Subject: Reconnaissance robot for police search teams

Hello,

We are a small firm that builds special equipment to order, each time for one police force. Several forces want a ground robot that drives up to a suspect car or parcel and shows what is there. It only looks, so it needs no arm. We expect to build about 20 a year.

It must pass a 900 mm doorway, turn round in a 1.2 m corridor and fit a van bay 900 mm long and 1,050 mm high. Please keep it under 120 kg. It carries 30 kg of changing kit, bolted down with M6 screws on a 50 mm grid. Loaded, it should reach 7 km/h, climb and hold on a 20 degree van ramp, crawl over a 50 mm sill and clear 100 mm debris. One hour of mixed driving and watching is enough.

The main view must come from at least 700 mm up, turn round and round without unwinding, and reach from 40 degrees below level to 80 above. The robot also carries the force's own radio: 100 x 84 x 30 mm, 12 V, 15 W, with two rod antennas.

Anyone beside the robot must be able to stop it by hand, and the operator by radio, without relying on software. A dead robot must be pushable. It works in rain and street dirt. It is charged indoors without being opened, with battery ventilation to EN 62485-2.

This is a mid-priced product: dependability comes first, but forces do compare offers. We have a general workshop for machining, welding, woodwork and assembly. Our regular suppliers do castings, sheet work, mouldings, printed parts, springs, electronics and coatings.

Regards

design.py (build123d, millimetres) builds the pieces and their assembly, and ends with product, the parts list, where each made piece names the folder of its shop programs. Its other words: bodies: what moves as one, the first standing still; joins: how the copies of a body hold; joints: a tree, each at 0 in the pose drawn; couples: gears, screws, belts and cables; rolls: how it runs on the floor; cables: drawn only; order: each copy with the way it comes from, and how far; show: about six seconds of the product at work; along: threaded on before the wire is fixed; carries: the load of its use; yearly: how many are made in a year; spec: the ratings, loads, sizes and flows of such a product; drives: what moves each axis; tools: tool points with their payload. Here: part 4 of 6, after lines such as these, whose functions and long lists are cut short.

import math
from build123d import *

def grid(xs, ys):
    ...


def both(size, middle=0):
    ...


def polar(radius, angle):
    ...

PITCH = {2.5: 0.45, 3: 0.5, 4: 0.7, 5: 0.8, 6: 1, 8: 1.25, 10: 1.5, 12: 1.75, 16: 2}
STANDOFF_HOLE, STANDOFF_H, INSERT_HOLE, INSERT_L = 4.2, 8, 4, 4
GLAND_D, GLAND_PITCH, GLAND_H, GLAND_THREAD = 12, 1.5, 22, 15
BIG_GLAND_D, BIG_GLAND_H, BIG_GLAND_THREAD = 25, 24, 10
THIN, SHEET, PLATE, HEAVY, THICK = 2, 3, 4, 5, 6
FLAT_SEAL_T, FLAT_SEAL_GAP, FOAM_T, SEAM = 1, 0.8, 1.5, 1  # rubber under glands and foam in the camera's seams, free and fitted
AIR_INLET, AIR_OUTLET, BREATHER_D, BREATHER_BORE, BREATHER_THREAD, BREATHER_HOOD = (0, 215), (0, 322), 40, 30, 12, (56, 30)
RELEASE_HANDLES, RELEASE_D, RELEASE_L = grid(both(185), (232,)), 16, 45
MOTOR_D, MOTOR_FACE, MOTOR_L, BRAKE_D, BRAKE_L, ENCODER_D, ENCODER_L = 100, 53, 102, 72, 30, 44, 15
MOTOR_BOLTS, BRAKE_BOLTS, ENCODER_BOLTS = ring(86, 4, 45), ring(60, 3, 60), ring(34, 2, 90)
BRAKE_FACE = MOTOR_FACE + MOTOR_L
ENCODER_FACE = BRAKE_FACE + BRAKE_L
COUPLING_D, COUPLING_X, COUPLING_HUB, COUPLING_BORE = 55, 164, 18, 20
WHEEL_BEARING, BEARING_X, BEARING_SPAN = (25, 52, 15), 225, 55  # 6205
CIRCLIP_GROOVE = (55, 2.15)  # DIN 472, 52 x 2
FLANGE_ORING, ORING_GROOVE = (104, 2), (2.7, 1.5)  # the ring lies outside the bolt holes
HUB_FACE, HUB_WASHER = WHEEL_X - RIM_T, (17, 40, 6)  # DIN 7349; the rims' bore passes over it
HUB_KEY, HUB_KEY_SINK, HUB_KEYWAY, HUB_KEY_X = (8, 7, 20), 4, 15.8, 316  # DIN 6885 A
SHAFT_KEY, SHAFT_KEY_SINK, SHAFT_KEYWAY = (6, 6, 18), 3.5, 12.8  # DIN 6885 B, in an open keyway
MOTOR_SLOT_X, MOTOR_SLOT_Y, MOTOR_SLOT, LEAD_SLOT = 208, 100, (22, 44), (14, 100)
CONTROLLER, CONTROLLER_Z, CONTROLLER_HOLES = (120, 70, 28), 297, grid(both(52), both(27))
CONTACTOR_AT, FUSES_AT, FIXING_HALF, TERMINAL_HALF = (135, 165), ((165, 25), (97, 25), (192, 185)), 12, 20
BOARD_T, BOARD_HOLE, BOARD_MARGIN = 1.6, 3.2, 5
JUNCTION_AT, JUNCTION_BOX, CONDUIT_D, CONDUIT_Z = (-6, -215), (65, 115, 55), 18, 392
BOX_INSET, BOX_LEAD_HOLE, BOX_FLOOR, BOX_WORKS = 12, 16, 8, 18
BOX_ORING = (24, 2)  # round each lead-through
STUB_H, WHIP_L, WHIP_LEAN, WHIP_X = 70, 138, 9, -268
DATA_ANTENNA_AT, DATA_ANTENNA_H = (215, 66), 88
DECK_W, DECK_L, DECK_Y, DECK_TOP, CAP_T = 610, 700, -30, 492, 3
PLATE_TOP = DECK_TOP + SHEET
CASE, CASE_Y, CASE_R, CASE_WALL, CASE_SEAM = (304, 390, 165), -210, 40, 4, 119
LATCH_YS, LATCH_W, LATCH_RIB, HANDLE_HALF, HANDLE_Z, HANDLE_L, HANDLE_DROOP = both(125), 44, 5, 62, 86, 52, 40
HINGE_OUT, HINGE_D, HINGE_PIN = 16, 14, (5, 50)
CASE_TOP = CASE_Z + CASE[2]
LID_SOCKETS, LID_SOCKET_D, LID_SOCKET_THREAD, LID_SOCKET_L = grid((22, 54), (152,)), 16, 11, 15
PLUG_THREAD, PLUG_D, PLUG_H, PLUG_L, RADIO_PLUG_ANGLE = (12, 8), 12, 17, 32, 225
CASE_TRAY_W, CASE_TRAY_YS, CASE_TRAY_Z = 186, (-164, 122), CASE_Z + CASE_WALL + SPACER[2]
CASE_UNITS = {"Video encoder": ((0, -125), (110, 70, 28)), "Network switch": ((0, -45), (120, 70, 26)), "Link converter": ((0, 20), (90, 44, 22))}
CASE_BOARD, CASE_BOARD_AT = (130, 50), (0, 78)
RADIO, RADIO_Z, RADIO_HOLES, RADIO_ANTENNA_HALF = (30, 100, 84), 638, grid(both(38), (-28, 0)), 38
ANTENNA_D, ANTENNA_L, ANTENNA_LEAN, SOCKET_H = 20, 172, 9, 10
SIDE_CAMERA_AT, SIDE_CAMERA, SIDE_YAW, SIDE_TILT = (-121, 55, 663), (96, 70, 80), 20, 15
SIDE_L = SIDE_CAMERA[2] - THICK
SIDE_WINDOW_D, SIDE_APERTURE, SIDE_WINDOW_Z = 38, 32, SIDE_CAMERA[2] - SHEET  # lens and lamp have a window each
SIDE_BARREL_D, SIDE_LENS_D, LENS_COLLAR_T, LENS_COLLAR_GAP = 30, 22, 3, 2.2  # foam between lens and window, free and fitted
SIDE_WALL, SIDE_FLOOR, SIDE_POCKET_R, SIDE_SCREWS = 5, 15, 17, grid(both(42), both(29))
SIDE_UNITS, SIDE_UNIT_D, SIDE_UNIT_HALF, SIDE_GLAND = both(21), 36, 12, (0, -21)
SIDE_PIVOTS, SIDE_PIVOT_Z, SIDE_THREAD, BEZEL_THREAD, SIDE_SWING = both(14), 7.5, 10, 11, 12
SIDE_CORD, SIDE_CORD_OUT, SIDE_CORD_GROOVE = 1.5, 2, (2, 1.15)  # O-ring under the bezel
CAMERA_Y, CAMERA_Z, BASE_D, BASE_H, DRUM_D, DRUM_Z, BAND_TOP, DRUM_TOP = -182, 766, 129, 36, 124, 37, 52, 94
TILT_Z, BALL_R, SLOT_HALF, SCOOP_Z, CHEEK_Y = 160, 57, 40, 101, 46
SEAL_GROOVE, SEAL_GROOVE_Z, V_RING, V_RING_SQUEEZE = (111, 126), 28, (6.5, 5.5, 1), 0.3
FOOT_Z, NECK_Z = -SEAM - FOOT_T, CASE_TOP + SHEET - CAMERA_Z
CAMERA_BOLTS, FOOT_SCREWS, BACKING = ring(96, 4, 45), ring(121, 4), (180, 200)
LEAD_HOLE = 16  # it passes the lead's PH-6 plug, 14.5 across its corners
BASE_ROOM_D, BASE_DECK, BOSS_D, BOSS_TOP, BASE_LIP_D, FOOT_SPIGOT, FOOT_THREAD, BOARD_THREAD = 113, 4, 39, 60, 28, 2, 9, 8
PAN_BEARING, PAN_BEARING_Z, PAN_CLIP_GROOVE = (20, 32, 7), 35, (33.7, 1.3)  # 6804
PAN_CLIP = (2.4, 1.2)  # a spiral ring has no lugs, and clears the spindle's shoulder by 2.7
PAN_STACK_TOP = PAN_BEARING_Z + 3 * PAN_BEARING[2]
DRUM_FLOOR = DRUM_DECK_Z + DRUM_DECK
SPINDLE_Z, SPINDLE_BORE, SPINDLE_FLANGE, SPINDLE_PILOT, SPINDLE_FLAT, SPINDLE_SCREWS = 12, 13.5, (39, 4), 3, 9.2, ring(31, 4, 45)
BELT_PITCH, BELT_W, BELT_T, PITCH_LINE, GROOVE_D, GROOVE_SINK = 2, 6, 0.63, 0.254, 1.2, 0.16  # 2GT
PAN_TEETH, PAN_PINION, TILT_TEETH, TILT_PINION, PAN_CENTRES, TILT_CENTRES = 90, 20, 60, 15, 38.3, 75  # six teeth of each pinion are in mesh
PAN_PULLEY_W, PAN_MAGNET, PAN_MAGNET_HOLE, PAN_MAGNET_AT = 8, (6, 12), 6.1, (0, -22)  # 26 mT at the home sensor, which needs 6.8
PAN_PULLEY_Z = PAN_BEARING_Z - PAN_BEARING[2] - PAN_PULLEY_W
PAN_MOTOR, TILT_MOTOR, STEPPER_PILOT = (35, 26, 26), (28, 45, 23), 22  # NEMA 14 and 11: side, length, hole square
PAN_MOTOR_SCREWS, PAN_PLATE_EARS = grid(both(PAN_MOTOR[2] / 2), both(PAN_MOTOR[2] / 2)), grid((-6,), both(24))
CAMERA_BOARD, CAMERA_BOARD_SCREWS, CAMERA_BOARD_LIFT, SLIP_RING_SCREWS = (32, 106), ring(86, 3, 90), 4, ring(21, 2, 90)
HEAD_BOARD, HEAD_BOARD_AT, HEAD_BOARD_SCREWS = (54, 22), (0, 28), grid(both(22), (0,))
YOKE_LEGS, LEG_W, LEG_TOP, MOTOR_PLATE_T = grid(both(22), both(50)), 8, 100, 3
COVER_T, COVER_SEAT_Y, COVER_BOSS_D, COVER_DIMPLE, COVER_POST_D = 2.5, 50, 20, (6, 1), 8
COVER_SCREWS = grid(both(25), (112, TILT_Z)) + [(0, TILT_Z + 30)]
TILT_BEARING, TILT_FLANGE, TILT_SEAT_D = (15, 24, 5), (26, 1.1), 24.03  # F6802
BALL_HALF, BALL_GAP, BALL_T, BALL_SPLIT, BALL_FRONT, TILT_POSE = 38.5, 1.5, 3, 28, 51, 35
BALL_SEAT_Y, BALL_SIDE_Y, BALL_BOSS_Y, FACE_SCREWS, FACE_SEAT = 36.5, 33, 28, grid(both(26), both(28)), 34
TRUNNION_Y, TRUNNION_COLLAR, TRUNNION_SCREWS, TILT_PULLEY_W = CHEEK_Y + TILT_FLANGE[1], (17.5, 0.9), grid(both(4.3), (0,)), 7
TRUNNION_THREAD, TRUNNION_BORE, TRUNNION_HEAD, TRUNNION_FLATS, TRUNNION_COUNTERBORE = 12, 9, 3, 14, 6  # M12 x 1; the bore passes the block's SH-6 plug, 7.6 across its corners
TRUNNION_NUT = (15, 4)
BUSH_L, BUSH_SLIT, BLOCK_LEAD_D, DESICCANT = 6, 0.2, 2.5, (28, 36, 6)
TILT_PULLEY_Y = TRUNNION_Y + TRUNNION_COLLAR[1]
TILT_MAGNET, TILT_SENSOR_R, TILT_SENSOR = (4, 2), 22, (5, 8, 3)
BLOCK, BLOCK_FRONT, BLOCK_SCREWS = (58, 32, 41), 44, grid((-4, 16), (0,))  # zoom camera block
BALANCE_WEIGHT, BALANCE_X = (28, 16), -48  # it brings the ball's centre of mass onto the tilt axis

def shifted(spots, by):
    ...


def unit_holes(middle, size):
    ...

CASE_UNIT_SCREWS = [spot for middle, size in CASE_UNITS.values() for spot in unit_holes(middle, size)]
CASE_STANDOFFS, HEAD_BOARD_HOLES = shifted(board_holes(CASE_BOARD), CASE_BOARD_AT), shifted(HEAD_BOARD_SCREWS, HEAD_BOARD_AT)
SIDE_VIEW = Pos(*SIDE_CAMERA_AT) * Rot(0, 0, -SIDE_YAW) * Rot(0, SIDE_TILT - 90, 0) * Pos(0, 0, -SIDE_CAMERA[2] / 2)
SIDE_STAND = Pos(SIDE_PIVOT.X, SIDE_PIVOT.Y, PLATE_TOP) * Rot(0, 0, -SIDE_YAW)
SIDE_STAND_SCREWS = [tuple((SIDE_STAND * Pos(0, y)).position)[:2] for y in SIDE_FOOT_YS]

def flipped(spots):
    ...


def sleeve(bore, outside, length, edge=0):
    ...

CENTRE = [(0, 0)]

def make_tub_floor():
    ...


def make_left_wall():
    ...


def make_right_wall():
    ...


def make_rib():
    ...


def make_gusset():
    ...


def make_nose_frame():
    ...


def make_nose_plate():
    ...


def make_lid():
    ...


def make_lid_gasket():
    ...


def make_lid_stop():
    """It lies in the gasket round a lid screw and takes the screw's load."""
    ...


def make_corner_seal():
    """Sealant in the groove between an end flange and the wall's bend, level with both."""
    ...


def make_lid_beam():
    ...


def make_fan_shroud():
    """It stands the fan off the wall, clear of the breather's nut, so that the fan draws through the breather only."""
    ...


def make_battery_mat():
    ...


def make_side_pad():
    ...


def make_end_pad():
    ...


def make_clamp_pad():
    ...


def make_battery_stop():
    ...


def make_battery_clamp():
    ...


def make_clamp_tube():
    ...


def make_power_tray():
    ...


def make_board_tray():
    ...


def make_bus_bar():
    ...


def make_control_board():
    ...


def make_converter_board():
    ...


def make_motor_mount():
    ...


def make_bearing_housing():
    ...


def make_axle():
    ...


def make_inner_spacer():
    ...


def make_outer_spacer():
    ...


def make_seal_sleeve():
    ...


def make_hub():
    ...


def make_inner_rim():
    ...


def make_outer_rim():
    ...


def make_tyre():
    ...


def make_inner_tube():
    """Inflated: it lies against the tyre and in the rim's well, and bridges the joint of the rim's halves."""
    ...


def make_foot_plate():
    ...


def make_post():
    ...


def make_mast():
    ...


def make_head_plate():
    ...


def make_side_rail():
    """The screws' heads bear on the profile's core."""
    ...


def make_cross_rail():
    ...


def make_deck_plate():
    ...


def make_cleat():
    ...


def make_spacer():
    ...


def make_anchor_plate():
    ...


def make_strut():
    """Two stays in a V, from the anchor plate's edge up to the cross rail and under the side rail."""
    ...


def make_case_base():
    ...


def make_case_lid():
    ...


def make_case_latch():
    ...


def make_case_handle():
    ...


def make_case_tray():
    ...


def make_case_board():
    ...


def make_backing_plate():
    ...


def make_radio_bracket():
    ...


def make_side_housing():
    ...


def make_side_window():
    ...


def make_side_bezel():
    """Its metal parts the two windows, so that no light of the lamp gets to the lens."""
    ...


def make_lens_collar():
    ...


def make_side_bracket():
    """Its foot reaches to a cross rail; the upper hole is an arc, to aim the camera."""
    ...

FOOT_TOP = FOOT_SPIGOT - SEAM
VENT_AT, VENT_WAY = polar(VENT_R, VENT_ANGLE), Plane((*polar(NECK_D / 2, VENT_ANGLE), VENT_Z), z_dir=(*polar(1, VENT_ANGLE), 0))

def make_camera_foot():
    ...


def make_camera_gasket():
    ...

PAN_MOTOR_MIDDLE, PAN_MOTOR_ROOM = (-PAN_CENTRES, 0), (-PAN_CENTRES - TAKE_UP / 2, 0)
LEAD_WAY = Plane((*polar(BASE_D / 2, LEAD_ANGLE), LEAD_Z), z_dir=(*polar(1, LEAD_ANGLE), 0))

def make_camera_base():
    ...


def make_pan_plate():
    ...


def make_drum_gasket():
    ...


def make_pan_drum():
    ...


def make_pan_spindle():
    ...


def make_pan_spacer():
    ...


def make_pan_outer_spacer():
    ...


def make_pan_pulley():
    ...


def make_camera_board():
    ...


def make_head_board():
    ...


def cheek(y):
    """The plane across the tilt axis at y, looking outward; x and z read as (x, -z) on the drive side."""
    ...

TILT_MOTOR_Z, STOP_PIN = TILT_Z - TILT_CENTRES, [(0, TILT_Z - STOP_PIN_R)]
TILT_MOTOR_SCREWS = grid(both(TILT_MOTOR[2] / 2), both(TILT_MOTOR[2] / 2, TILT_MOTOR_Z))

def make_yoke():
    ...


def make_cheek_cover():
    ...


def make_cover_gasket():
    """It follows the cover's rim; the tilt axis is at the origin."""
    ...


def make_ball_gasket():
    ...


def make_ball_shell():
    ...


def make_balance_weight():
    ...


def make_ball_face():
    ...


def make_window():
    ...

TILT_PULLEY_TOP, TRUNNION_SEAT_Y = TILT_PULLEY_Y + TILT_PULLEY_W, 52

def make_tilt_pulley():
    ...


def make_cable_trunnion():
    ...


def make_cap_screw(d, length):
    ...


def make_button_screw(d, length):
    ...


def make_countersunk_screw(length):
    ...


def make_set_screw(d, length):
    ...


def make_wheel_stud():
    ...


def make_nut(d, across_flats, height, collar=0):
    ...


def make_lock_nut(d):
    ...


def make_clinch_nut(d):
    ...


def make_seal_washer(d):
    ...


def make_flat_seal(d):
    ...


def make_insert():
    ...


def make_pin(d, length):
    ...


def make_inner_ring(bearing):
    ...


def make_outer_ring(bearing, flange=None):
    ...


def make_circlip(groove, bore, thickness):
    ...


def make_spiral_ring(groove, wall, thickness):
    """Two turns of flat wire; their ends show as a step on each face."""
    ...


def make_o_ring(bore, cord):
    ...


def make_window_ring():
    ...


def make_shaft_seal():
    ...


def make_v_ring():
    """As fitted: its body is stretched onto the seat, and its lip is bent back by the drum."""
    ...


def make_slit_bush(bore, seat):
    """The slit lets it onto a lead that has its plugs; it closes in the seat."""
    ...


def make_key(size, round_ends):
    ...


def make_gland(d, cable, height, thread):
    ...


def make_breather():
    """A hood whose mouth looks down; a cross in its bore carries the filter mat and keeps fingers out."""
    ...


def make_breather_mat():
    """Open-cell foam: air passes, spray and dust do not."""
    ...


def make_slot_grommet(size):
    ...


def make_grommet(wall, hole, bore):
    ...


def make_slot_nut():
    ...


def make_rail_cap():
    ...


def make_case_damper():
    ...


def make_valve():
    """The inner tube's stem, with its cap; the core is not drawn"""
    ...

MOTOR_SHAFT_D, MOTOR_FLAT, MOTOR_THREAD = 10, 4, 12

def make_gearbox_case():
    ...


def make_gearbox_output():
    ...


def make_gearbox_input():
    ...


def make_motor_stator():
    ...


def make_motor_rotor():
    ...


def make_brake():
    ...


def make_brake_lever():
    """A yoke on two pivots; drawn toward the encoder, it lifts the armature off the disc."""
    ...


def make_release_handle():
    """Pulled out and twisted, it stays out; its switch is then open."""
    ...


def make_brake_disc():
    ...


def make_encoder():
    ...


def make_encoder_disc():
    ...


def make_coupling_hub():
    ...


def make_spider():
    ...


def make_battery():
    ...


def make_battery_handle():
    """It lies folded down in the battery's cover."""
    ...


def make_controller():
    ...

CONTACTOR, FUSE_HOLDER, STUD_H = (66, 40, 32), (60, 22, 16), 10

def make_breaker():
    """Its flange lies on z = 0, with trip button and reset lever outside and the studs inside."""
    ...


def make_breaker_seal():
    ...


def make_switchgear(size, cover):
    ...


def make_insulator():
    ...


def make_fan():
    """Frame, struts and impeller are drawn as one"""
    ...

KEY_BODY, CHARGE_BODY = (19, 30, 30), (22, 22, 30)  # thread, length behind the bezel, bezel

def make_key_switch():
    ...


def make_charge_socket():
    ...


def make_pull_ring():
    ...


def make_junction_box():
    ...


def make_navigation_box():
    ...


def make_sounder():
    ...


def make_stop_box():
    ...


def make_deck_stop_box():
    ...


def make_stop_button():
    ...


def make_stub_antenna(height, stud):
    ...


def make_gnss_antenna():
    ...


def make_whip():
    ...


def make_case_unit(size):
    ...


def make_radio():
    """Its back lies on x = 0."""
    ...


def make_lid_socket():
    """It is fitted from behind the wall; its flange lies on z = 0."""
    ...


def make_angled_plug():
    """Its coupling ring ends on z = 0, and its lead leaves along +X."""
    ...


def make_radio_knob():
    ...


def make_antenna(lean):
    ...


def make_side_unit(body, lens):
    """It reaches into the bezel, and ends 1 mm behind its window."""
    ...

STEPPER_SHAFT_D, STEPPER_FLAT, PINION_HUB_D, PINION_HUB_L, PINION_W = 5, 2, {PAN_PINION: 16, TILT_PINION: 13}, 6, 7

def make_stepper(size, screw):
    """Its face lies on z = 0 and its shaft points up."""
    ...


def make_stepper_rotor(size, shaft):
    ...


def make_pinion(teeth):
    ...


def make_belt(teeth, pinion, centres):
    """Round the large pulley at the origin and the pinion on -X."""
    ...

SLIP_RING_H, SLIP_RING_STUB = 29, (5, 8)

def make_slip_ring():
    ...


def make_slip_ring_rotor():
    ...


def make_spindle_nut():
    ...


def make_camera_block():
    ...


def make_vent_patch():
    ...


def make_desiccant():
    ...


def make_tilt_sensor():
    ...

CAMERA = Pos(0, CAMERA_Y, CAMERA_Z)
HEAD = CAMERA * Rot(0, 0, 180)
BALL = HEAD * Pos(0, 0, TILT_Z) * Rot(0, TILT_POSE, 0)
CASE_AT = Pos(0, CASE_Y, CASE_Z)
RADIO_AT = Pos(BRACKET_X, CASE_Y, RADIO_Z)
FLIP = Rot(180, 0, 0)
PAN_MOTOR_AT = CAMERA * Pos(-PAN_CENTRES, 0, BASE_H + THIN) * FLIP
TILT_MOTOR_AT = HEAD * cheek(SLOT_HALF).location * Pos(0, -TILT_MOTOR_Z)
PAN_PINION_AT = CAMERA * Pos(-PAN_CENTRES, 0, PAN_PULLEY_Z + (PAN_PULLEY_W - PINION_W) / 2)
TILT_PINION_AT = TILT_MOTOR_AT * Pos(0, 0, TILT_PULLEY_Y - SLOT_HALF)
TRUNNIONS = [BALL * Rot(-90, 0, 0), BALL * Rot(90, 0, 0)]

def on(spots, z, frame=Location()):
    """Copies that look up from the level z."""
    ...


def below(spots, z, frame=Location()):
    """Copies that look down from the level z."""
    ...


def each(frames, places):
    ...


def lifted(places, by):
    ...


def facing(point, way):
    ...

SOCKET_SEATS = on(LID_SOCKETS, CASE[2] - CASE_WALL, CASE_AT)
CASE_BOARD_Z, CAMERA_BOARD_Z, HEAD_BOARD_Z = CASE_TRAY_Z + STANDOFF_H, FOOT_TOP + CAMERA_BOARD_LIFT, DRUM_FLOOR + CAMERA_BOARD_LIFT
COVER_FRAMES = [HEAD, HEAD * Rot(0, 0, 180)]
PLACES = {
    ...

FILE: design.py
    "Case latch": on(grid((-CASE[0] / 2,), LATCH_YS), CASE_SEAM, CASE_AT),
    "Case hinge pin": [CASE_AT * facing((CASE[0] / 2 + HINGE_OUT, y - math.copysign(HINGE_PIN[1] / 2, y), CASE_SEAM), (0, math.copysign(1, y), 0)) for y in LATCH_YS],
    "Case handle": [CASE_AT * Pos(-CASE[0] / 2 - 12, 0, HANDLE_Z) * Rot(0, 0, 180) * Rot(0, HANDLE_DROOP, 0)],
    "Case tray": on([(0, CASE_Y)], CASE_TRAY_Z),
    **{name: on(shifted([middle], (0, CASE_Y)), CASE_TRAY_Z + THIN) for name, (middle, _) in CASE_UNITS.items()},
    "Case unit screw": below(shifted(CASE_UNIT_SCREWS, (0, CASE_Y)), CASE_TRAY_Z),
    "Case standoff": on(shifted(CASE_STANDOFFS, (0, CASE_Y)), CASE_TRAY_Z),
    "Case board": on(shifted([CASE_BOARD_AT], (0, CASE_Y)), CASE_BOARD_Z),
    "Case board screw": on(shifted(CASE_STANDOFFS, (0, CASE_Y)), CASE_BOARD_Z + BOARD_T),
    "Radio socket": lifted(SOCKET_SEATS[:1], -FLAT_SEAL_GAP),
    "Camera socket": lifted(SOCKET_SEATS[1:], -FLAT_SEAL_GAP),
    "Socket seal": each(SOCKET_SEATS, [FLIP]),
    "Socket nut": lifted(SOCKET_SEATS, CASE_WALL),
    "Radio plug": lifted([SOCKET_SEATS[0] * Rot(0, 0, RADIO_PLUG_ANGLE)], LID_SOCKET_THREAD - FLAT_SEAL_GAP),
    "Camera plug": lifted(SOCKET_SEATS[1:], LID_SOCKET_THREAD - FLAT_SEAL_GAP),
    "Backing plate": on([(0, CAMERA_Y)], CASE_TOP - CASE_WALL - SHEET),
    "Radio bracket": on([(0, CAMERA_Y)], CASE_TOP),
    "Radio": [RADIO_AT],
    "Radio knob": [RADIO_AT * facing((-RADIO[0] / 2 - 4, -RADIO[1] / 2, 8), (0, -1, 0))],
    "Radio screw": [RADIO_AT * facing((SHEET, y, z), (1, 0, 0)) for y, z in RADIO_HOLES],
    "Upright antenna": on([(-RADIO[0] / 2, -RADIO_ANTENNA_HALF)], RADIO[2] / 2, RADIO_AT),
    "Leaning antenna": on([(-RADIO[0] / 2, RADIO_ANTENNA_HALF)], RADIO[2] / 2, RADIO_AT),
    # Side camera
    "Side bracket": [SIDE_STAND],
    "Side bracket nut": below(SIDE_STAND_SCREWS[:1], DECK_TOP),
    "Side bracket screw": on(SIDE_STAND_SCREWS[:1], PLATE_TOP + HEAVY),
    "Side foot washer": on(SIDE_STAND_SCREWS[1:], PLATE_TOP + HEAVY),
    "Side foot screw": on(SIDE_STAND_SCREWS[1:], PLATE_TOP + HEAVY + 1),
    "Side housing": [SIDE_VIEW],
    "Side pivot screw": [SIDE_VIEW * facing((x, SIDE_CAMERA[1] / 2 + HEAVY, SIDE_PIVOT_Z), (0, 1, 0)) for x in SIDE_PIVOTS],
    "Side lens unit": on([(SIDE_UNITS[0], 0)], SIDE_FLOOR, SIDE_VIEW),
    "Side lamp": on([(SIDE_UNITS[1], 0)], SIDE_FLOOR, SIDE_VIEW),
    "Window O-ring": on(CENTRE, SIDE_L - SIDE_CORD_GROOVE[1] / 2, SIDE_VIEW),
    "Lens collar": on([(SIDE_UNITS[0], 0)], SIDE_WINDOW_Z - LENS_COLLAR_GAP, SIDE_VIEW),
    "Side window": on(grid(SIDE_UNITS, (0,)), SIDE_WINDOW_Z, SIDE_VIEW),
    "Side bezel": on(CENTRE, SIDE_L, SIDE_VIEW),
    "Bezel screw": on(SIDE_SCREWS, SIDE_CAMERA[2], SIDE_VIEW),
    # Pan-tilt camera
    "Camera foot": [CAMERA],
    "Vent patch": on([VENT_AT], FOOT_TOP, CAMERA),
    "Camera gasket": on(CENTRE, -SEAM, CAMERA),
    "Camera foot screw": below(FOOT_SCREWS, FOOT_Z, CAMERA),
    "Camera base": [CAMERA],
    "Pan seal": on(CENTRE, SEAL_GROOVE_Z, CAMERA),
    "Base grommet": [CAMERA * LEAD_WAY.location],
    "Camera board spacer": on(CAMERA_BOARD_SCREWS, FOOT_TOP, CAMERA),
    "Camera board": on(CENTRE, CAMERA_BOARD_Z, CAMERA),
    "Camera board screw": on(CAMERA_BOARD_SCREWS, CAMERA_BOARD_Z + BOARD_T, CAMERA),
    "Slip ring": on(CENTRE, FOOT_TOP, CAMERA),
    "Slip ring rotor": on(CENTRE, FOOT_TOP, CAMERA),
    "Slip ring screw": on(SLIP_RING_SCREWS, FOOT_TOP + 3, CAMERA),
    "Slip ring bush": on(CENTRE, FOOT_TOP + SLIP_RING_H + 2, CAMERA),
    "Pan motor": [PAN_MOTOR_AT],
    "Pan rotor": [PAN_MOTOR_AT],
    "Pan plate": on([PAN_MOTOR_MIDDLE], BASE_H, CAMERA),
    "Pan motor screw": on(PAN_MOTOR_SCREWS, THIN, PAN_MOTOR_AT),
    "Pan plate screw": on(shifted(PAN_PLATE_EARS, PAN_MOTOR_MIDDLE), BASE_H + THIN, CAMERA),
    "Pan pinion": [PAN_PINION_AT],
    "Pinion screw": each([PAN_PINION_AT, TILT_PINION_AT], [facing((STEPPER_FLAT + 4, 0, -PINION_HUB_L / 2), (1, 0, 0))]),
    "Pan belt": on(CENTRE, PAN_PULLEY_Z + (PAN_PULLEY_W - BELT_W) / 2, CAMERA),
    "Pan pulley": on(CENTRE, PAN_PULLEY_Z, CAMERA),
    "Pan magnet": on([PAN_MAGNET_AT], PAN_PULLEY_Z + PAN_PULLEY_W - PAN_MAGNET[1], CAMERA),
    "Spindle nut": below(CENTRE, PAN_PULLEY_Z, CAMERA),
    "Pan bearing outer": [CAMERA * Pos(0, 0, PAN_BEARING_Z + k * PAN_BEARING[2]) for k in (0, 2)],
    "Pan bearing inner": [CAMERA * Pos(0, 0, PAN_BEARING_Z + k * PAN_BEARING[2]) for k in (0, 2)],
    "Pan spacer": [CAMERA * Pos(0, 0, PAN_BEARING_Z + k * PAN_BEARING[2]) for k in (-1, 1)],
    "Pan outer spacer": on(CENTRE, PAN_BEARING_Z + PAN_BEARING[2], CAMERA),
    "Pan circlip": on(CENTRE, PAN_STACK_TOP, CAMERA),
    "Pan spindle": [CAMERA],
    "Pan drum": [CAMERA],
    "Spindle screw": on(SPINDLE_SCREWS, DRUM_FLOOR - 0.04, CAMERA),
    "Head board spacer": on(HEAD_BOARD_HOLES, DRUM_FLOOR, CAMERA),
    "Head board": on([HEAD_BOARD_AT], HEAD_BOARD_Z, CAMERA),
    "Head board screw": on(HEAD_BOARD_HOLES, HEAD_BOARD_Z + BOARD_T, CAMERA),
    "Yoke": [HEAD],
    "Drum gasket": on(CENTRE, DRUM_TOP, CAMERA),
    "Yoke washer": on(YOKE_LEGS, LEG_TOP, HEAD),
    "Yoke screw": on(YOKE_LEGS, LEG_TOP + 0.5, HEAD),
    "Yoke insert": each(COVER_FRAMES, on(flipped(COVER_SCREWS), 0, cheek(CHEEK_Y).location)) + on(flipped(STOP_PIN), 0, HEAD * cheek(CHEEK_Y).location),
    "Tilt stop screw": on(flipped(STOP_PIN), 0, HEAD * cheek(CHEEK_Y).location),
    "Cover gasket": each(COVER_FRAMES, on([(0, -TILT_Z)], 0, cheek(CHEEK_Y).location)),
    "Cheek cover": COVER_FRAMES,
    "Cover screw": each(COVER_FRAMES, on(flipped(COVER_SCREWS), 0, cheek(COVER_SEAT_Y).location)),
    "Tilt motor": [TILT_MOTOR_AT],
    "Tilt rotor": [TILT_MOTOR_AT],
    "Tilt motor screw": on(flipped(TILT_MOTOR_SCREWS), MOTOR_PLATE_T, HEAD * cheek(SLOT_HALF).location),
    "Tilt pinion": [TILT_PINION_AT],
    "Tilt belt": [HEAD * cheek(TILT_PULLEY_Y + (TILT_PULLEY_W - BELT_W) / 2).location * Pos(0, -TILT_Z) * Rot(0, 0, -90)],
    "Tilt sensor": on([(0, TILT_Z - TILT_SENSOR_R)], -TILT_SENSOR[2] - 1.5, HEAD * cheek(-CHEEK_Y).location),
    "Tilt bearing outer": each(TRUNNIONS, on(CENTRE, TRUNNION_Y - TILT_BEARING[2])),
    "Tilt bearing inner": each(TRUNNIONS, on(CENTRE, TRUNNION_Y - TILT_BEARING[2])),
    "Tilt pulley": TRUNNIONS[:1],
    "Tilt pulley screw": on(TRUNNION_SCREWS, TRUNNION_SEAT_Y, TRUNNIONS[0]),
    "Cable trunnion": TRUNNIONS[1:],
    "Trunnion nut": on(CENTRE, BALL_BOSS_Y, TRUNNIONS[1]),
    "Trunnion bush": on(CENTRE, CHEEK_Y - BUSH_L, TRUNNIONS[1]),
    "Ball shell": [BALL],
    "Ball insert": on(FACE_SCREWS, BALL_SPLIT, BALL * Plane.YZ.location) + on(TRUNNION_SCREWS, BALL_SEAT_Y, TRUNNIONS[0]) + on(CENTRE, BALANCE_X, BALL * Plane.YZ.location),
    "Balance weight": on(CENTRE, BALANCE_X, BALL * Plane.YZ.location),
    "Balance screw": on(CENTRE, BALANCE_X + BALANCE_WEIGHT[1], BALL * Plane.YZ.location),
    "Tilt magnet": on([polar(TILT_SENSOR_R, TILT_POSE - 90)], -TILT_MAGNET[1], BALL * cheek(-BALL_HALF).location),
    "Ball gasket": on(CENTRE, BALL_SPLIT, BALL * Plane.YZ.location),
    "Ball face": [BALL],
    "Face screw": on(FACE_SCREWS, FACE_SEAT, BALL * Plane.YZ.location),
    "Window": on(CENTRE, BALL_FRONT - SHEET, BALL * Plane.YZ.location),
    "Camera block": [BALL],
    "Desiccant": [BALL],
    "Block screw": below(BLOCK_SCREWS, -BLOCK[2] / 2 - BALL_T, BALL),
}


def placed(name, piece):
    return [place * piece for place in PLACES[name]]


if __name__ == "__main__":
    assembly = Compound(children=[
        *placed("Tub floor", make_tub_floor()),  # Tub floor
        *placed("Left wall", make_left_wall()),  # Left wall
        *placed("Right wall", make_right_wall()),  # Right wall
        *placed("Rib", make_rib()),  # Rib
        *placed("Gusset", make_gusset()),  # Gusset
        *placed("Nose frame", make_nose_frame()),  # Nose frame
        *placed("Nose plate", make_nose_plate()),  # Nose plate
        *placed("Nose nut", make_clinch_nut(6)),  # Nose nut
        *placed("Nose screw", make_button_screw(6, 12)),  # Nose screw
        *placed("Key switch", make_key_switch()),  # Key switch
        *placed("Key switch nut", make_nut(KEY_BODY[0], 22, 4)),  # Key switch nut
        *placed("Charge socket", make_charge_socket()),  # Charge socket
        *placed("Charge socket nut", make_nut(CHARGE_BODY[0], 27, 4)),  # Charge socket nut
        *placed("Charge socket seal", make_flat_seal(CHARGE_BODY[0])),  # Charge socket seal
        *placed("Breather", make_breather()),  # Breather
        *placed("Breather mat", make_breather_mat()),  # Breather mat
        *placed("Breather seal", make_flat_seal(BREATHER_D)),  # Breather seal
        *placed("Breather nut", make_nut(BREATHER_D, 46, 6)),  # Breather nut
        *placed("Fan shroud", make_fan_shroud()),  # Fan shroud
        *placed("Fan", make_fan()),  # Fan
        *placed("Fan screw", make_button_screw(4, 40)),  # Fan screw
        *placed("Fan screw seal", make_seal_washer(4)),  # Fan screw seal
        *placed("Fan nut", make_lock_nut(4)),  # Fan nut
        *placed("Release handle", make_release_handle()),  # Release handle
        *placed("Release handle seal", make_flat_seal(RELEASE_D)),  # Release handle seal
        *placed("Release handle nut", make_nut(RELEASE_D, 19, 4)),  # Release handle nut
        *placed("Corner seal", make_corner_seal()),  # Corner seal
        *placed("Lid stop", make_lid_stop()),  # Lid stop
        *placed("Flange nut", make_clinch_nut(6)),  # Flange nut
        *placed("Lid gasket", make_lid_gasket()),  # Lid gasket
        *placed("Lid", make_lid()),  # Lid
        *placed("Lid screw", make_button_screw(6, 16)),  # Lid screw
        *placed("Lid beam", make_lid_beam()),  # Lid beam
        *placed("Beam screw", make_button_screw(6, 16)),  # Beam screw
        *placed("Beam screw seal", make_seal_washer(6)),  # Beam screw seal
        *placed("Beam nut", make_lock_nut(6)),  # Beam nut
        *placed("Pull ring", make_pull_ring()),  # Pull ring
        *placed("Pull ring nut", make_lock_nut(6)),  # Pull ring nut
        *placed("Motor mount", make_motor_mount()),  # Motor mount
        *placed("Gearbox case", make_gearbox_case()),  # Gearbox case
        *placed("Gearbox input", make_gearbox_input()),  # Gearbox input
        *placed("Gearbox output", make_gearbox_output()),  # Gearbox output
        *placed("Gearbox screw", make_cap_screw(8, 90)),  # Gearbox screw
        *placed("Motor stator", make_motor_stator()),  # Motor stator
        *placed("Motor rotor", make_motor_rotor()),  # Motor rotor
        *placed("Motor screw", make_cap_screw(5, 110)),  # Motor screw
        *placed("Brake", make_brake()),  # Brake
        *placed("Brake lever", make_brake_lever()),  # Brake lever
        *placed("Brake disc", make_brake_disc()),  # Brake disc
        *placed("Brake screw", make_cap_screw(4, 35)),  # Brake screw
        *placed("Encoder", make_encoder()),  # Encoder
        *placed("Encoder disc", make_encoder_disc()),  # Encoder disc
        *placed("Encoder screw", make_button_screw(3, 20)),  # Encoder screw
        *placed("Coupling hub", make_coupling_hub()),  # Coupling hub
        *placed("Coupling key", make_key(SHAFT_KEY, round_ends=False)),  # Coupling key
        *placed("Coupling screw", make_set_screw(5, 12)),  # Coupling screw
        *placed("Spider", make_spider()),  # Spider
        *placed("Bearing housing", make_bearing_housing()),  # Bearing housing
        *placed("Housing O-ring", make_o_ring(*FLANGE_ORING)),  # Housing O-ring
        *placed("Housing screw", make_cap_screw(8, 30)),  # Housing screw
        *placed("Housing screw seal", make_seal_washer(8)),  # Housing screw seal
        *placed("Wheel bearing outer", make_outer_ring(WHEEL_BEARING)),  # Wheel bearing outer
        *placed("Wheel bearing inner", make_inner_ring(WHEEL_BEARING)),  # Wheel bearing inner
        *placed("Inner spacer", make_inner_spacer()),  # Inner spacer
        *placed("Outer spacer", make_outer_spacer()),  # Outer spacer
        *placed("Housing circlip", make_circlip(CIRCLIP_GROOVE[0], WHEEL_BEARING[1], 2)),  # Housing circlip
        *placed("Shaft seal", make_shaft_seal()),  # Shaft seal
        *placed("Seal sleeve", make_seal_sleeve()),  # Seal sleeve
        *placed("Axle", make_axle()),  # Axle
        *placed("Hub key", make_key(HUB_KEY, round_ends=True)),  # Hub key
        *placed("Hub", make_hub()),  # Hub
        *placed("Hub washer", sleeve(*HUB_WASHER)),  # Hub washer
        *placed("Hub nut", make_lock_nut(16)),  # Hub nut
        *placed("Wheel stud", make_wheel_stud()),  # Wheel stud
        *placed("Wheel nut", make_lock_nut(10)),  # Wheel nut
        *placed("Inner rim", make_inner_rim()),  # Inner rim
        *placed("Outer rim", make_outer_rim()),  # Outer rim
        *placed("Valve", make_valve()),  # Valve
        *placed("Inner tube", make_inner_tube()),  # Inner tube
        *placed("Rim screw", make_button_screw(6, 16)),  # Rim screw
        *placed("Rim nut", make_lock_nut(6)),  # Rim nut
        *placed("Tyre", make_tyre()),  # Tyre
        *placed("Battery mat", make_battery_mat()),  # Battery mat
        *placed("Battery stop", make_battery_stop()),  # Battery stop
        *placed("Side pad", make_side_pad()),  # Side pad
        *placed("End pad", make_end_pad()),  # End pad
        *placed("Floor screw", make_button_screw(6, 16)),  # Floor screw
        *placed("Floor screw seal", make_seal_washer(6)),  # Floor screw seal
        *placed("Battery", make_battery()),  # Battery
        *placed("Battery handle", make_battery_handle()),  # Battery handle
        *placed("Clamp tube", make_clamp_tube()),  # Clamp tube
        *placed("Clamp pad", make_clamp_pad()),  # Clamp pad
        *placed("Battery clamp", make_battery_clamp()),  # Battery clamp
        *placed("Battery bolt", make_cap_screw(8, 160)),  # Battery bolt
        *placed("Motor controller", make_controller()),  # Motor controller
        *placed("Controller screw", make_button_screw(4, 10)),  # Controller screw
        *placed("Controller screw seal", make_seal_washer(4)),  # Controller screw seal
        *placed("Board tray", make_board_tray()),  # Board tray
        *placed("Power tray", make_power_tray()),  # Power tray
        *placed("Motor lead grommet", make_slot_grommet(MOTOR_SLOT)),  # Motor lead grommet
        *placed("Signal lead grommet", make_slot_grommet(LEAD_SLOT)),  # Signal lead grommet
        *placed("Tray nut", make_clinch_nut(5)),  # Tray nut
        *placed("Tray screw", make_button_screw(5, 10)),  # Tray screw
        *placed("Tray screw seal", make_seal_washer(5)),  # Tray screw seal
        *placed("Standoff", sleeve(3, STANDOFF_HOLE, STANDOFF_H)),  # Standoff
        *placed("Control board", make_control_board()),  # Control board
        *placed("Converter board", make_converter_board()),  # Converter board
        *placed("Board screw", make_button_screw(3, 6)),  # Board screw
        *placed("Breaker", make_breaker()),  # Breaker
        *placed("Breaker seal", make_breaker_seal()),  # Breaker seal
        *placed("Breaker screw", make_button_screw(5, 20)),  # Breaker screw
        *placed("Breaker screw seal", make_seal_washer(5)),  # Breaker screw seal
        *placed("Breaker nut", make_lock_nut(5)),  # Breaker nut
        *placed("Contactor", make_switchgear(CONTACTOR, 18)),  # Contactor
        *placed("Fuse holder", make_switchgear(FUSE_HOLDER, 6)),  # Fuse holder
        *placed("Small fuse holder", make_switchgear(FUSE_HOLDER, 6)),  # Small fuse holder
        *placed("Switchgear screw", make_button_screw(4, 8)),  # Switchgear screw
        *placed("Insulator", make_insulator()),  # Insulator
        *placed("Insulator screw", make_button_screw(5, 8)),  # Insulator screw
        *placed("Bus bar", make_bus_bar()),  # Bus bar
        *placed("Bus bar screw", make_button_screw(5, 12)),  # Bus bar screw
        *placed("Terminal screw", make_button_screw(5, 8)),  # Terminal screw
        *placed("Junction box", make_junction_box()),  # Junction box
        *placed("Navigation unit", make_navigation_box()),  # Navigation unit
        *placed("Sounder", make_sounder()),  # Sounder
        *placed("Stop box", make_stop_box()),  # Stop box
        *placed("Stop button", make_stop_button()),  # Stop button
        *placed("Box screw", make_button_screw(4, 10)),  # Box screw
        *placed("Box screw seal", make_seal_washer(4)),  # Box screw seal
        *placed("Box O-ring", make_o_ring(*BOX_ORING)),  # Box O-ring
        *placed("Box grommet", make_grommet(SHEET + BOX_FLOOR, BOX_LEAD_HOLE, 11)),  # Box grommet
        *placed("Conduit gland", make_gland(BIG_GLAND_D, CONDUIT_D + 0.5, BIG_GLAND_H, BIG_GLAND_THREAD)),  # Conduit gland
        *placed("Conduit seal", make_flat_seal(BIG_GLAND_D)),  # Conduit seal
        *placed("Conduit nut", make_nut(BIG_GLAND_D, 29, 4)),  # Conduit nut
        *placed("Gland", make_gland(GLAND_D, 7, GLAND_H, GLAND_THREAD)),  # Gland
        *placed("Gland seal", make_flat_seal(GLAND_D)),  # Gland seal
        *placed("Gland nut", make_nut(GLAND_D, 15, 4)),  # Gland nut
        *placed("Spacer", make_spacer()),  # Spacer
        *placed("Anchor plate", make_anchor_plate()),  # Anchor plate
        *placed("Anchor screw", make_button_screw(5, 20)),  # Anchor screw
        *placed("Anchor screw seal", make_seal_washer(5)),  # Anchor screw seal
        *placed("Stub antenna", make_stub_antenna(STUB_H, 10)),  # Stub antenna
        *placed("Data antenna", make_stub_antenna(DATA_ANTENNA_H, 14)),  # Data antenna
        *placed("Data antenna seal", make_seal_washer(6)),  # Data antenna seal
        *placed("Data antenna nut", make_lock_nut(6)),  # Data antenna nut
        *placed("Strut", make_strut()),  # Strut
        *placed("Strut foot screw", make_button_screw(5, 12)),  # Strut foot screw
        *placed("Strut head screw", make_button_screw(5, 10)),  # Strut head screw
        *placed("Foot plate", make_foot_plate()),  # Foot plate
        *placed("Post", make_post()),  # Post
        *placed("Post foot screw", make_cap_screw(8, 30)),  # Post foot screw
        *placed("Post foot screw seal", make_seal_washer(8)),  # Post foot screw seal
        *placed("Head plate", make_head_plate()),  # Head plate
        *placed("Post head screw", make_cap_screw(8, 20)),  # Post head screw
        *placed("Head plate screw", make_button_screw(5, 12)),  # Head plate screw
        *placed("Side rail", make_side_rail()),  # Side rail
        *placed("Cross rail", make_cross_rail()),  # Cross rail
        *placed("Rail screw", make_button_screw(6, 30)),  # Rail screw
        *placed("Rail cap", make_rail_cap()),  # Rail cap
        *placed("Cross rail nut", make_slot_nut()),  # Cross rail nut
        *placed("Side rail nut", make_slot_nut()),  # Side rail nut
        *placed("Cleat", make_cleat()),  # Cleat
        *placed("Cleat screw", make_button_screw(5, 25)),  # Cleat screw
        *placed("Whip antenna", make_whip()),  # Whip antenna
        *placed("Deck plate", make_deck_plate()),  # Deck plate
        *placed("Deck screw", make_button_screw(5, 10)),  # Deck screw
        *placed("Deck stop box", make_deck_stop_box()),  # Deck stop box
        *placed("Deck stop button", make_stop_button()),  # Deck stop button
        *placed("Deck stop screw", make_button_screw(4, 8)),  # Deck stop screw
        *placed("Mast", make_mast()),  # Mast
        *placed("Mast screw", make_cap_screw(8, 20)),  # Mast screw

        *placed("GNSS antenna", make_gnss_antenna()),  # GNSS antenna
        *placed("Deck grommet", make_grommet(SHEET, BOX_LEAD_HOLE, 11)),  # Deck grommet
        *placed("Case damper", make_case_damper()),  # Case damper
        *placed("Damper nut", make_lock_nut(6)),  # Damper nut
        *placed("Case base", make_case_base()),  # Case base
        *placed("Case lid", make_case_lid()),  # Case lid
        *placed("Case latch", make_case_latch()),  # Case latch
        *placed("Case hinge pin", make_pin(*HINGE_PIN)),  # Case hinge pin
        *placed("Case handle", make_case_handle()),  # Case handle
        *placed("Case tray", make_case_tray()),  # Case tray
        *placed("Video encoder", make_case_unit(CASE_UNITS["Video encoder"][1])),  # Video encoder
        *placed("Network switch", make_case_unit(CASE_UNITS["Network switch"][1])),  # Network switch
        *placed("Link converter", make_case_unit(CASE_UNITS["Link converter"][1])),  # Link converter
        *placed("Case unit screw", make_button_screw(4, 8)),  # Case unit screw
        *placed("Case standoff", sleeve(3, STANDOFF_HOLE, STANDOFF_H)),  # Case standoff
        *placed("Case board", make_case_board()),  # Case board
        *placed("Case board screw", make_button_screw(3, 6)),  # Case board screw
        *placed("Radio socket", make_lid_socket()),  # Radio socket
        *placed("Camera socket", make_lid_socket()),  # Camera socket
        *placed("Socket seal", make_flat_seal(LID_SOCKET_D)),  # Socket seal
        *placed("Socket nut", make_nut(LID_SOCKET_D, 19, 4)),  # Socket nut
        *placed("Radio plug", make_angled_plug()),  # Radio plug
        *placed("Camera plug", make_angled_plug()),  # Camera plug
        *placed("Backing plate", make_backing_plate()),  # Backing plate
        *placed("Radio bracket", make_radio_bracket()),  # Radio bracket
        *placed("Camera bolt", make_cap_screw(6, 25)),  # Camera bolt
        *placed("Camera bolt seal", make_seal_washer(6)),  # Camera bolt seal
        *placed("Radio", make_radio()),  # Radio
        *placed("Radio knob", make_radio_knob()),  # Radio knob
        *placed("Radio screw", make_button_screw(4, 10)),  # Radio screw
        *placed("Upright antenna", make_antenna(0)),  # Upright antenna
        *placed("Leaning antenna", make_antenna(ANTENNA_LEAN)),  # Leaning antenna
        *placed("Side bracket", make_side_bracket()),  # Side bracket
        *placed("Side bracket nut", make_clinch_nut(5)),  # Side bracket nut
        *placed("Side bracket screw", make_button_screw(5, 12)),  # Side bracket screw
        *placed("Side foot washer", sleeve(5.3, 10, 1)),  # Side foot washer
        *placed("Side foot screw", make_button_screw(5, 16)),  # Side foot screw
        *placed("Side housing", make_side_housing()),  # Side housing
        *placed("Side pivot screw", make_cap_screw(5, 12)),  # Side pivot screw
        *placed("Side lens unit", make_side_unit(30, SIDE_LENS_D)),  # Side lens unit
        *placed("Side lamp", make_side_unit(20, SIDE_BARREL_D)),  # Side lamp
        *placed("Side unit screw", make_button_screw(3, 20)),  # Side unit screw
        *placed("Side unit screw seal", make_seal_washer(3)),  # Side unit screw seal
        *placed("Lens collar", make_lens_collar()),  # Lens collar
        *placed("Side window", make_side_window()),  # Side window
        *placed("Window O-ring", make_window_ring()),  # Window O-ring
        *placed("Side bezel", make_side_bezel()),  # Side bezel
        *placed("Bezel screw", make_button_screw(3, 16)),  # Bezel screw
        *placed("Camera foot", make_camera_foot()),  # Camera foot
        *placed("Vent patch", make_vent_patch()),  # Vent patch
        *placed("Camera gasket", make_camera_gasket()),  # Camera gasket
        *placed("Camera foot screw", make_button_screw(3, 20)),  # Camera foot screw
        *placed("Camera base", make_camera_base()),  # Camera base
        *placed("Pan seal", make_v_ring()),  # Pan seal
        *placed("Base grommet", make_grommet((BASE_D - BASE_ROOM_D) / 2, LEAD_HOLE, 5)),  # Base grommet
        *placed("Camera board spacer", sleeve(3.2, 6, CAMERA_BOARD_LIFT)),  # Camera board spacer
        *placed("Camera board", make_camera_board()),  # Camera board
        *placed("Camera board screw", make_button_screw(3, 12)),  # Camera board screw
        *placed("Slip ring", make_slip_ring()),  # Slip ring
        *placed("Slip ring rotor", make_slip_ring_rotor()),  # Slip ring rotor
        *placed("Slip ring screw", make_button_screw(3, 8)),  # Slip ring screw
        *placed("Slip ring bush", make_slit_bush(SLIP_RING_STUB[0] - 0.1, SPINDLE_BORE)),  # Slip ring bush
        *placed("Pan motor", make_stepper(PAN_MOTOR, 3)),  # Pan motor
        *placed("Pan rotor", make_stepper_rotor(PAN_MOTOR, 24)),  # Pan rotor
        *placed("Pan motor screw", make_button_screw(3, 6)),  # Pan motor screw
        *placed("Pan plate", make_pan_plate()),  # Pan plate
        *placed("Pan plate screw", make_button_screw(3, 6)),  # Pan plate screw
        *placed("Pan pinion", make_pinion(PAN_PINION)),  # Pan pinion
        *placed("Pinion screw", make_set_screw(3, 4)),  # Pinion screw
        *placed("Pan belt", make_belt(PAN_TEETH, PAN_PINION, PAN_CENTRES)),  # Pan belt
        *placed("Pan pulley", make_pan_pulley()),  # Pan pulley
        *placed("Pan magnet", make_pin(*PAN_MAGNET)),  # Pan magnet
        *placed("Spindle nut", make_spindle_nut()),  # Spindle nut
        *placed("Pan bearing outer", make_outer_ring(PAN_BEARING)),  # Pan bearing outer
        *placed("Pan bearing inner", make_inner_ring(PAN_BEARING)),  # Pan bearing inner
        *placed("Pan spacer", make_pan_spacer()),  # Pan spacer
        *placed("Pan outer spacer", make_pan_outer_spacer()),  # Pan outer spacer
        *placed("Pan circlip", make_spiral_ring(PAN_CLIP_GROOVE[0], *PAN_CLIP)),  # Pan circlip
        *placed("Pan spindle", make_pan_spindle()),  # Pan spindle
        *placed("Pan drum", make_pan_drum()),  # Pan drum
        *placed("Spindle screw", make_countersunk_screw(8)),  # Spindle screw
        *placed("Head board spacer", sleeve(3.2, 6, CAMERA_BOARD_LIFT)),  # Head board spacer
        *placed("Head board", make_head_board()),  # Head board
        *placed("Head board screw", make_button_screw(3, 10)),  # Head board screw
        *placed("Drum gasket", make_drum_gasket()),  # Drum gasket
        *placed("Yoke", make_yoke()),  # Yoke
        *placed("Yoke screw", make_cap_screw(3, 35)),  # Yoke screw
        *placed("Yoke washer", sleeve(3.2, 7, 0.5)),  # Yoke washer
        *placed("Tilt stop screw", make_set_screw(3, 10)),  # Tilt stop screw
        *placed("Cover gasket", make_cover_gasket()),  # Cover gasket
        *placed("Yoke insert", make_insert()),  # Yoke insert
        *placed("Cheek cover", make_cheek_cover()),  # Cheek cover
        *placed("Cover screw", make_button_screw(3, 8)),  # Cover screw
        *placed("Tilt motor", make_stepper(TILT_MOTOR, 2.5)),  # Tilt motor
        *placed("Tilt rotor", make_stepper_rotor(TILT_MOTOR, 15)),  # Tilt rotor
        *placed("Tilt motor screw", make_cap_screw(2.5, 6)),  # Tilt motor screw
        *placed("Tilt pinion", make_pinion(TILT_PINION)),  # Tilt pinion
        *placed("Tilt belt", make_belt(TILT_TEETH, TILT_PINION, TILT_CENTRES)),  # Tilt belt
        *placed("Tilt sensor", make_tilt_sensor()),  # Tilt sensor
        *placed("Tilt bearing outer", make_outer_ring(TILT_BEARING, TILT_FLANGE)),  # Tilt bearing outer
        *placed("Tilt bearing inner", make_inner_ring(TILT_BEARING)),  # Tilt bearing inner
        *placed("Tilt pulley", make_tilt_pulley()),  # Tilt pulley
        *placed("Tilt pulley screw", make_cap_screw(3, 20)),  # Tilt pulley screw
        *placed("Cable trunnion", make_cable_trunnion()),  # Cable trunnion
        *placed("Ball shell", make_ball_shell()),  # Ball shell
        *placed("Trunnion nut", make_nut(TRUNNION_THREAD, *TRUNNION_NUT)),  # Trunnion nut
        *placed("Trunnion bush", make_slit_bush(BLOCK_LEAD_D, TRUNNION_BORE)),  # Trunnion bush
        *placed("Ball insert", make_insert()),  # Ball insert
        *placed("Balance weight", make_balance_weight()),  # Balance weight
        *placed("Balance screw", make_cap_screw(3, 20)),  # Balance screw
        *placed("Tilt magnet", make_pin(*TILT_MAGNET)),  # Tilt magnet
        *placed("Ball face", make_ball_face()),  # Ball face
        *placed("Ball gasket", make_ball_gasket()),  # Ball gasket
        *placed("Face screw", make_button_screw(3, 10)),  # Face screw
        *placed("Window", make_window()),  # Window
        *placed("Camera block", make_camera_block()),  # Camera block
        *placed("Desiccant", make_desiccant()),  # Desiccant
        *placed("Block screw", make_button_screw(3, 6)),  # Block screw
    ])


# Pieces

SHEET_ALLOY, BAR_ALLOY, PROFILE_ALLOY = "aluminium 5052-H32", "aluminium 6061-T6", "aluminium 6063-T6"
BLACK, ANODISED, WHITE, OLIVE, RUBBER = "#17181b paint", "#1b1d1e anodised aluminium", "#c9d3c9 paint", "#55523f plastic", "black rubber"
LIGHT_FOAM = "#b9c1b9 foam"
GEARBOX = "right-angle bevel-planetary gearbox 24:1, 60 N m"
MOTOR = "permanent-magnet DC motor 24 V 400 W, 3000 rpm, 1.27 N m"
BRAKE = "spring-applied brake 24 V 10 W, 2 N m, with hand release"
INNER_TUBE = "butyl inner tube 145/70-6 with straight valve and cap"
BATTERY_NAME = "sealed lead battery 12 V 35 Ah, size U1, with handle"
VENT = "hooded vent M40x1.5 with filter mat, IP55"
ENCODER = "incremental encoder 5 V, 100 lines"
STOP_STATION = "emergency stop button 24 V 6 A in its box"
DECK_STOP_STATION = "emergency stop button 24 V 6 A, upright in its yellow box, IP66"
CASE_NAME = "protective case size 1450 with latches and handle"
RADIO_NAME = "mesh radio 12 V 15 W with two N sockets"
SLIP_RING = "capsule slip ring, 12 ways of 2 A, its leads ending in plugs"
PAN_STEPPER = "stepper motor NEMA 14, 12 V 0.4 A, 0.14 N m"
TILT_STEPPER = "stepper motor NEMA 11, 45 long, 12 V 0.25 A, 0.09 N m"
FLANGED_BEARING = "flanged ball bearing F6802-2RS 15x24x5"


def made(folder, material, finish):
    return {"folder": folder, "material": material, "finish": finish}


def standard(name, finish=None):
    return {"bought": name} | ({"finish": finish} if finish else {})


def outdoor(name, finish="#202224 stainless steel"):
    """A screw of A2 stainless, black or bright."""
    return {"bought": name, "material": "stainless steel 304", "finish": finish}


def unit(name, finish, material, grams, tapped_holes=None):
    return {"bought": name, "finish": finish, "material": material, "grams": grams} | ({"threads": tapped_holes} if tapped_holes else {})


def seal_washer(d):
    return unit(f"bonded sealing washer M{d}, stainless with NBR lip", "stainless steel", "stainless steel 304", 0.1 * d)


def flat_seal(d):
    return unit(f"sealing ring for an M{d} thread", RUBBER, "rubber NBR", 0.2)


def threads(spots, start, end, d, pitch=None, male=False):
    return [{"male": male, "d": d, "pitch": pitch or PITCH[d], "from": [x, y, start], "to": [x, y, end]} for x, y in spots]


def box_threads(size):
    return threads(grid((0,), both(size[1] / 2 - BOX_INSET)), 0, 7, 4)


def stepper_threads(size, d):
    return threads(grid(both(size[2] / 2), both(size[2] / 2)), 0, -5, d)


def pinion(teeth, grams):
    thread = {"male": False, "d": 3, "pitch": PITCH[3], "from": [PINION_HUB_D[teeth] / 2, 0, -PINION_HUB_L / 2], "to": [STEPPER_SHAFT_D / 2, 0, -PINION_HUB_L / 2]}
    return unit(f"timing pulley 2GT, {teeth} teeth, bore 5", "aluminium", BAR_ALLOY, grams, [thread])


def case_unit(piece, name, grams):
    return unit(name, "#4a5a6a paint", BAR_ALLOY, grams, threads(unit_holes((0, 0), CASE_UNITS[piece][1]), 0, 8, 4))


def lid_socket(coding):
    outside = threads(CENTRE, 0, LID_SOCKET_THREAD, LID_SOCKET_D, GLAND_PITCH, True)
    inside = threads(CENTRE, LID_SOCKET_THREAD, LID_SOCKET_THREAD - PLUG_THREAD[1], PLUG_THREAD[0], 1)
    return unit(f"M12 panel socket, 8 ways, {coding}-coded, 2 A, IP67, with M16x1.5 body and leads", "chrome", "brass C360", 20, outside + inside)


def angled_plug(coding):
    return unit(f"M12 angled plug, 8 ways, {coding}-coded, 2 A, IP67, moulded onto its lead", "black plastic", "PA6", 15, threads(CENTRE, 0, 1 - PLUG_THREAD[1], PLUG_THREAD[0], 1, True))


GEAR_FIXINGS = grid(both(FIXING_HALF), (0,))
SLOT_NUT = unit("slot nut M5 with spring ball, for 25 series profile", "zinc steel", "mild steel S235", 5, threads(CENTRE, -0.5, -6.3, 5))
BOARD_SPACER = unit("nylon spacer 3.2 x 6 x 4", "white plastic", "PA6", 0.1)

PIECES = {
    "Tub floor": made("tub_floor", SHEET_ALLOY, BLACK),
    "Left wall": made("left_wall", SHEET_ALLOY, BLACK),
    "Right wall": made("right_wall", SHEET_ALLOY, BLACK),
    "Rib": made("rib", SHEET_ALLOY, BLACK),
    "Gusset": made("gusset", SHEET_ALLOY, BLACK),
    "Nose frame": made("nose_frame", SHEET_ALLOY, BLACK),
    "Nose plate": made("nose_plate", SHEET_ALLOY, BLACK),
    "Nose nut": standard("CLINCH M6"),
    "Nose screw": outdoor("ISO7380 M6x12", "stainless steel"),
    "Key switch": unit("key switch 19 mm 24 V 5 A IP65", "chrome", "zinc", 45, threads(CENTRE, 0, -14, KEY_BODY[0], 1, True)),
    "Key switch nut": unit("panel nut M19x1", "zinc steel", "brass C360", 5, threads(CENTRE, 0, 4, KEY_BODY[0], 1)),
    "Charge socket": unit("panel socket 24 V 20 A IP67 with two power and three auxiliary sleeve contacts, and screw cap", "black plastic", "PA6", 25, threads(CENTRE, 0, -14, CHARGE_BODY[0], 1, True)),
    "Charge socket nut": unit("panel nut M22x1", "black plastic", "PA6", 2, threads(CENTRE, 0, 4, CHARGE_BODY[0], 1)),
    "Charge socket seal": flat_seal(CHARGE_BODY[0]),
    "Breather": unit(VENT, "black plastic", "PA6", 35, threads(CENTRE, 0, -BREATHER_THREAD, BREATHER_D, GLAND_PITCH, True)),
    "Breather mat": unit(VENT, "black foam", "foam", 0.3),
    "Breather seal": flat_seal(BREATHER_D),
    "Breather nut": unit("gland lock nut M40x1.5", "black plastic", "PA6", 4, threads(CENTRE, 0, 6, BREATHER_D, GLAND_PITCH)),
    "Fan": unit("brushless fan 60 x 60 x 15, 24 V 1.5 W, 35 Pa, with run signal", "black plastic", "PBT-GF30 V0", 45),
    "Fan screw": outdoor("ISO7380 M4x40"),
    "Fan screw seal": seal_washer(4),
    "Fan nut": standard("ISO10511 M4"),
    "Release handle": unit("twist-lock pull handle M16x1 IP67, 35 stroke, with Bowden cable and switch 24 V 3 A", "#d8b020 plastic", "PA6-GF30", 70, threads(CENTRE, 0, -RELEASE_L, RELEASE_D, 1, True)),
    "Release handle seal": flat_seal(RELEASE_D),
    "Release handle nut": unit("panel nut M16x1", "zinc steel", "brass C360", 4, threads(CENTRE, 0, 4, RELEASE_D, 1)),
    "Corner seal": unit("polyurethane sealant", RUBBER, "rubber", 0.5),
    "Lid stop": made("lid_stop", SHEET_ALLOY, "aluminium"),
    "Flange nut": standard("CLINCH M6"),
    "Lid gasket": made("lid_gasket", "foam", "black foam"),
    "Lid": made("lid", SHEET_ALLOY, "#1d232b paint"),
    "Lid screw": outdoor("ISO7380 M6x16"),
    "Lid beam": made("lid_beam", PROFILE_ALLOY, "aluminium"),
    "Beam screw": outdoor("ISO7380 M6x16"),
    "Beam screw seal": seal_washer(6),
    "Beam nut": standard("ISO7040 M6"),
    "Pull ring": unit("flush pull ring 56 mm with M6 stud", "stainless steel", "stainless steel 316", 55, threads(CENTRE, 0, -12, 6, male=True)),
    "Pull ring nut": standard("ISO7040 M6"),
    "Motor mount": made("motor_mount", BAR_ALLOY, ANODISED),
    "Gearbox case": unit(GEARBOX, "aluminium", "aluminium A380", 950, threads(MOTOR_BOLTS, MOTOR_FACE, MOTOR_FACE - MOTOR_THREAD, 5)),
    "Gearbox input": unit(GEARBOX, "steel", "steel C45", 70),
    "Gearbox output": unit(GEARBOX, "steel", "steel C45", 580),
    "Gearbox screw": standard("ISO4762 M8x90"),
    "Motor stator": unit(MOTOR, "black paint", "steel DC01", 1650, threads(BRAKE_BOLTS, BRAKE_FACE, BRAKE_FACE - 8, 4)),
    "Motor rotor": unit(MOTOR, "copper", "steel C45", 1050),
    "Motor screw": standard("ISO4762 M5x110"),
    "Brake": unit(BRAKE, "zinc steel", "mild steel S235", 420, threads(ENCODER_BOLTS, ENCODER_FACE, ENCODER_FACE - 8, 3)),
    "Brake lever": unit(BRAKE, "zinc steel", "mild steel S235", 45),
    "Brake disc": unit(BRAKE, "#5b4a38 plastic", "bakelite", 25),
    "Brake screw": standard("ISO4762 M4x35"),
    "Encoder": unit(ENCODER, "black plastic", "PBT-GF30", 25),
    "Encoder disc": unit(ENCODER, "stainless steel", "stainless steel 304", 5),
    "Encoder screw": standard("ISO7380 M3x20"),
    "Coupling hub": unit("short jaw coupling hub size 24, bore 20 with keyway", "aluminium", BAR_ALLOY, 115, [{"male": False, "d": 5, "pitch": PITCH[5], "from": [COUPLING_D / 2, 0, COUPLING_HUB / 2], "to": [SHAFT_KEYWAY, 0, COUPLING_HUB / 2]}]),
    "Coupling key": unit("parallel key DIN 6885 B 6x6x18", "steel", "steel C45", 5),
    "Coupling screw": standard("ISO4026 M5x12"),
    "Spider": unit("spider size 24, 98 Shore A, 60 N m", "#c0281e plastic", "TPU", 16),
    "Bearing housing": made("bearing_housing", BAR_ALLOY, ANODISED),
    "Housing O-ring": standard("ORING 104x2"),
    "Housing screw": outdoor("ISO4762 M8x30"),
    "Housing screw seal": seal_washer(8),
    "Wheel bearing outer": standard("BEARING 6205"),
    "Wheel bearing inner": standard("BEARING 6205"),
    "Inner spacer": made("inner_spacer", "steel C45", "steel"),
    "Outer spacer": made("outer_spacer", BAR_ALLOY, "aluminium"),
    "Housing circlip": unit("circlip DIN 472 52x2", "blackened steel", "spring steel", 8) | {"flexible": True},
    "Shaft seal": unit("radial shaft seal DIN 3760 30x40x7", RUBBER, "rubber NBR", 7),
    "Seal sleeve": made("seal_sleeve", "stainless steel 303", "stainless steel"),
    "Axle": made("axle", "alloy steel 42CrMo4", "zinc steel"),
    "Hub key": unit("parallel key DIN 6885 A 8x7x20", "steel", "steel C45", 8),
    "Hub": made("hub", "steel C45", "zinc steel"),
    "Hub washer": unit("heavy washer DIN 7349 17x40x6", "zinc steel", "mild steel S235", 48),
    "Hub nut": standard("ISO7040 M16"),
    "Wheel stud": standard("ISO4017 M10x25"),
    "Wheel nut": standard("ISO7040 M10"),
    "Inner rim": made("inner_rim", SHEET_ALLOY, "aluminium"),
    "Outer rim": made("outer_rim", SHEET_ALLOY, "aluminium"),
    "Valve": unit(INNER_TUBE, RUBBER, "rubber", 6),
    "Inner tube": unit(INNER_TUBE, RUBBER, "rubber", 250),
    "Rim screw": outdoor("ISO7380 M6x16", "stainless steel"),
    "Rim nut": standard("ISO7040 M6"),
    "Tyre": unit("knobby ATV tyre 145/70-6", "#2a2a2b rubber", "rubber NR", 1600),
    "Battery mat": made("battery_mat", "rubber EPDM", RUBBER),
    "Battery stop": made("battery_stop", BAR_ALLOY, "aluminium"),
    "Side pad": made("side_pad", "foam", "black foam"),
    "End pad": made("end_pad", "foam", "black foam"),
    "Floor screw": outdoor("ISO7380 M6x16"),
    "Floor screw seal": seal_washer(6),
    "Battery": unit(BATTERY_NAME, "#3a3d40 plastic", "ABS", 10500),
    "Battery handle": unit(BATTERY_NAME, "black plastic", "PP", 6),
    "Clamp pad": made("clamp_pad", "foam", "black foam"),
    "Battery clamp": made("battery_clamp", PROFILE_ALLOY, "aluminium"),
    "Battery bolt": standard("ISO4762 M8x160"),
    "Motor controller": unit("dual DC motor controller 24 V 2 x 32 A, 64 A peak, with enable input", "#8c1d18 paint", BAR_ALLOY, 260, threads(CONTROLLER_HOLES, 0, 8, 4)),
    "Controller screw": outdoor("ISO7380 M4x10"),
    "Controller screw seal": seal_washer(4),
    "Board tray": made("board_tray", SHEET_ALLOY, "aluminium"),
    "Power tray": made("power_tray", SHEET_ALLOY, "aluminium"),
    "Motor lead grommet": unit("oval grommet 22 x 44", RUBBER, "rubber EPDM", 2),
    "Signal lead grommet": unit("oval grommet 14 x 100", RUBBER, "rubber EPDM", 3),
    "Tray nut": standard("CLINCH M5"),
    "Tray screw": outdoor("ISO7380 M5x10"),
    "Tray screw seal": seal_washer(5),
    "Standoff": standard("STANDOFF M3x8"),
    "Control board": made("control_board", "FR4", "green plastic"),
    "Converter board": made("converter_board", "FR4", "green plastic"),
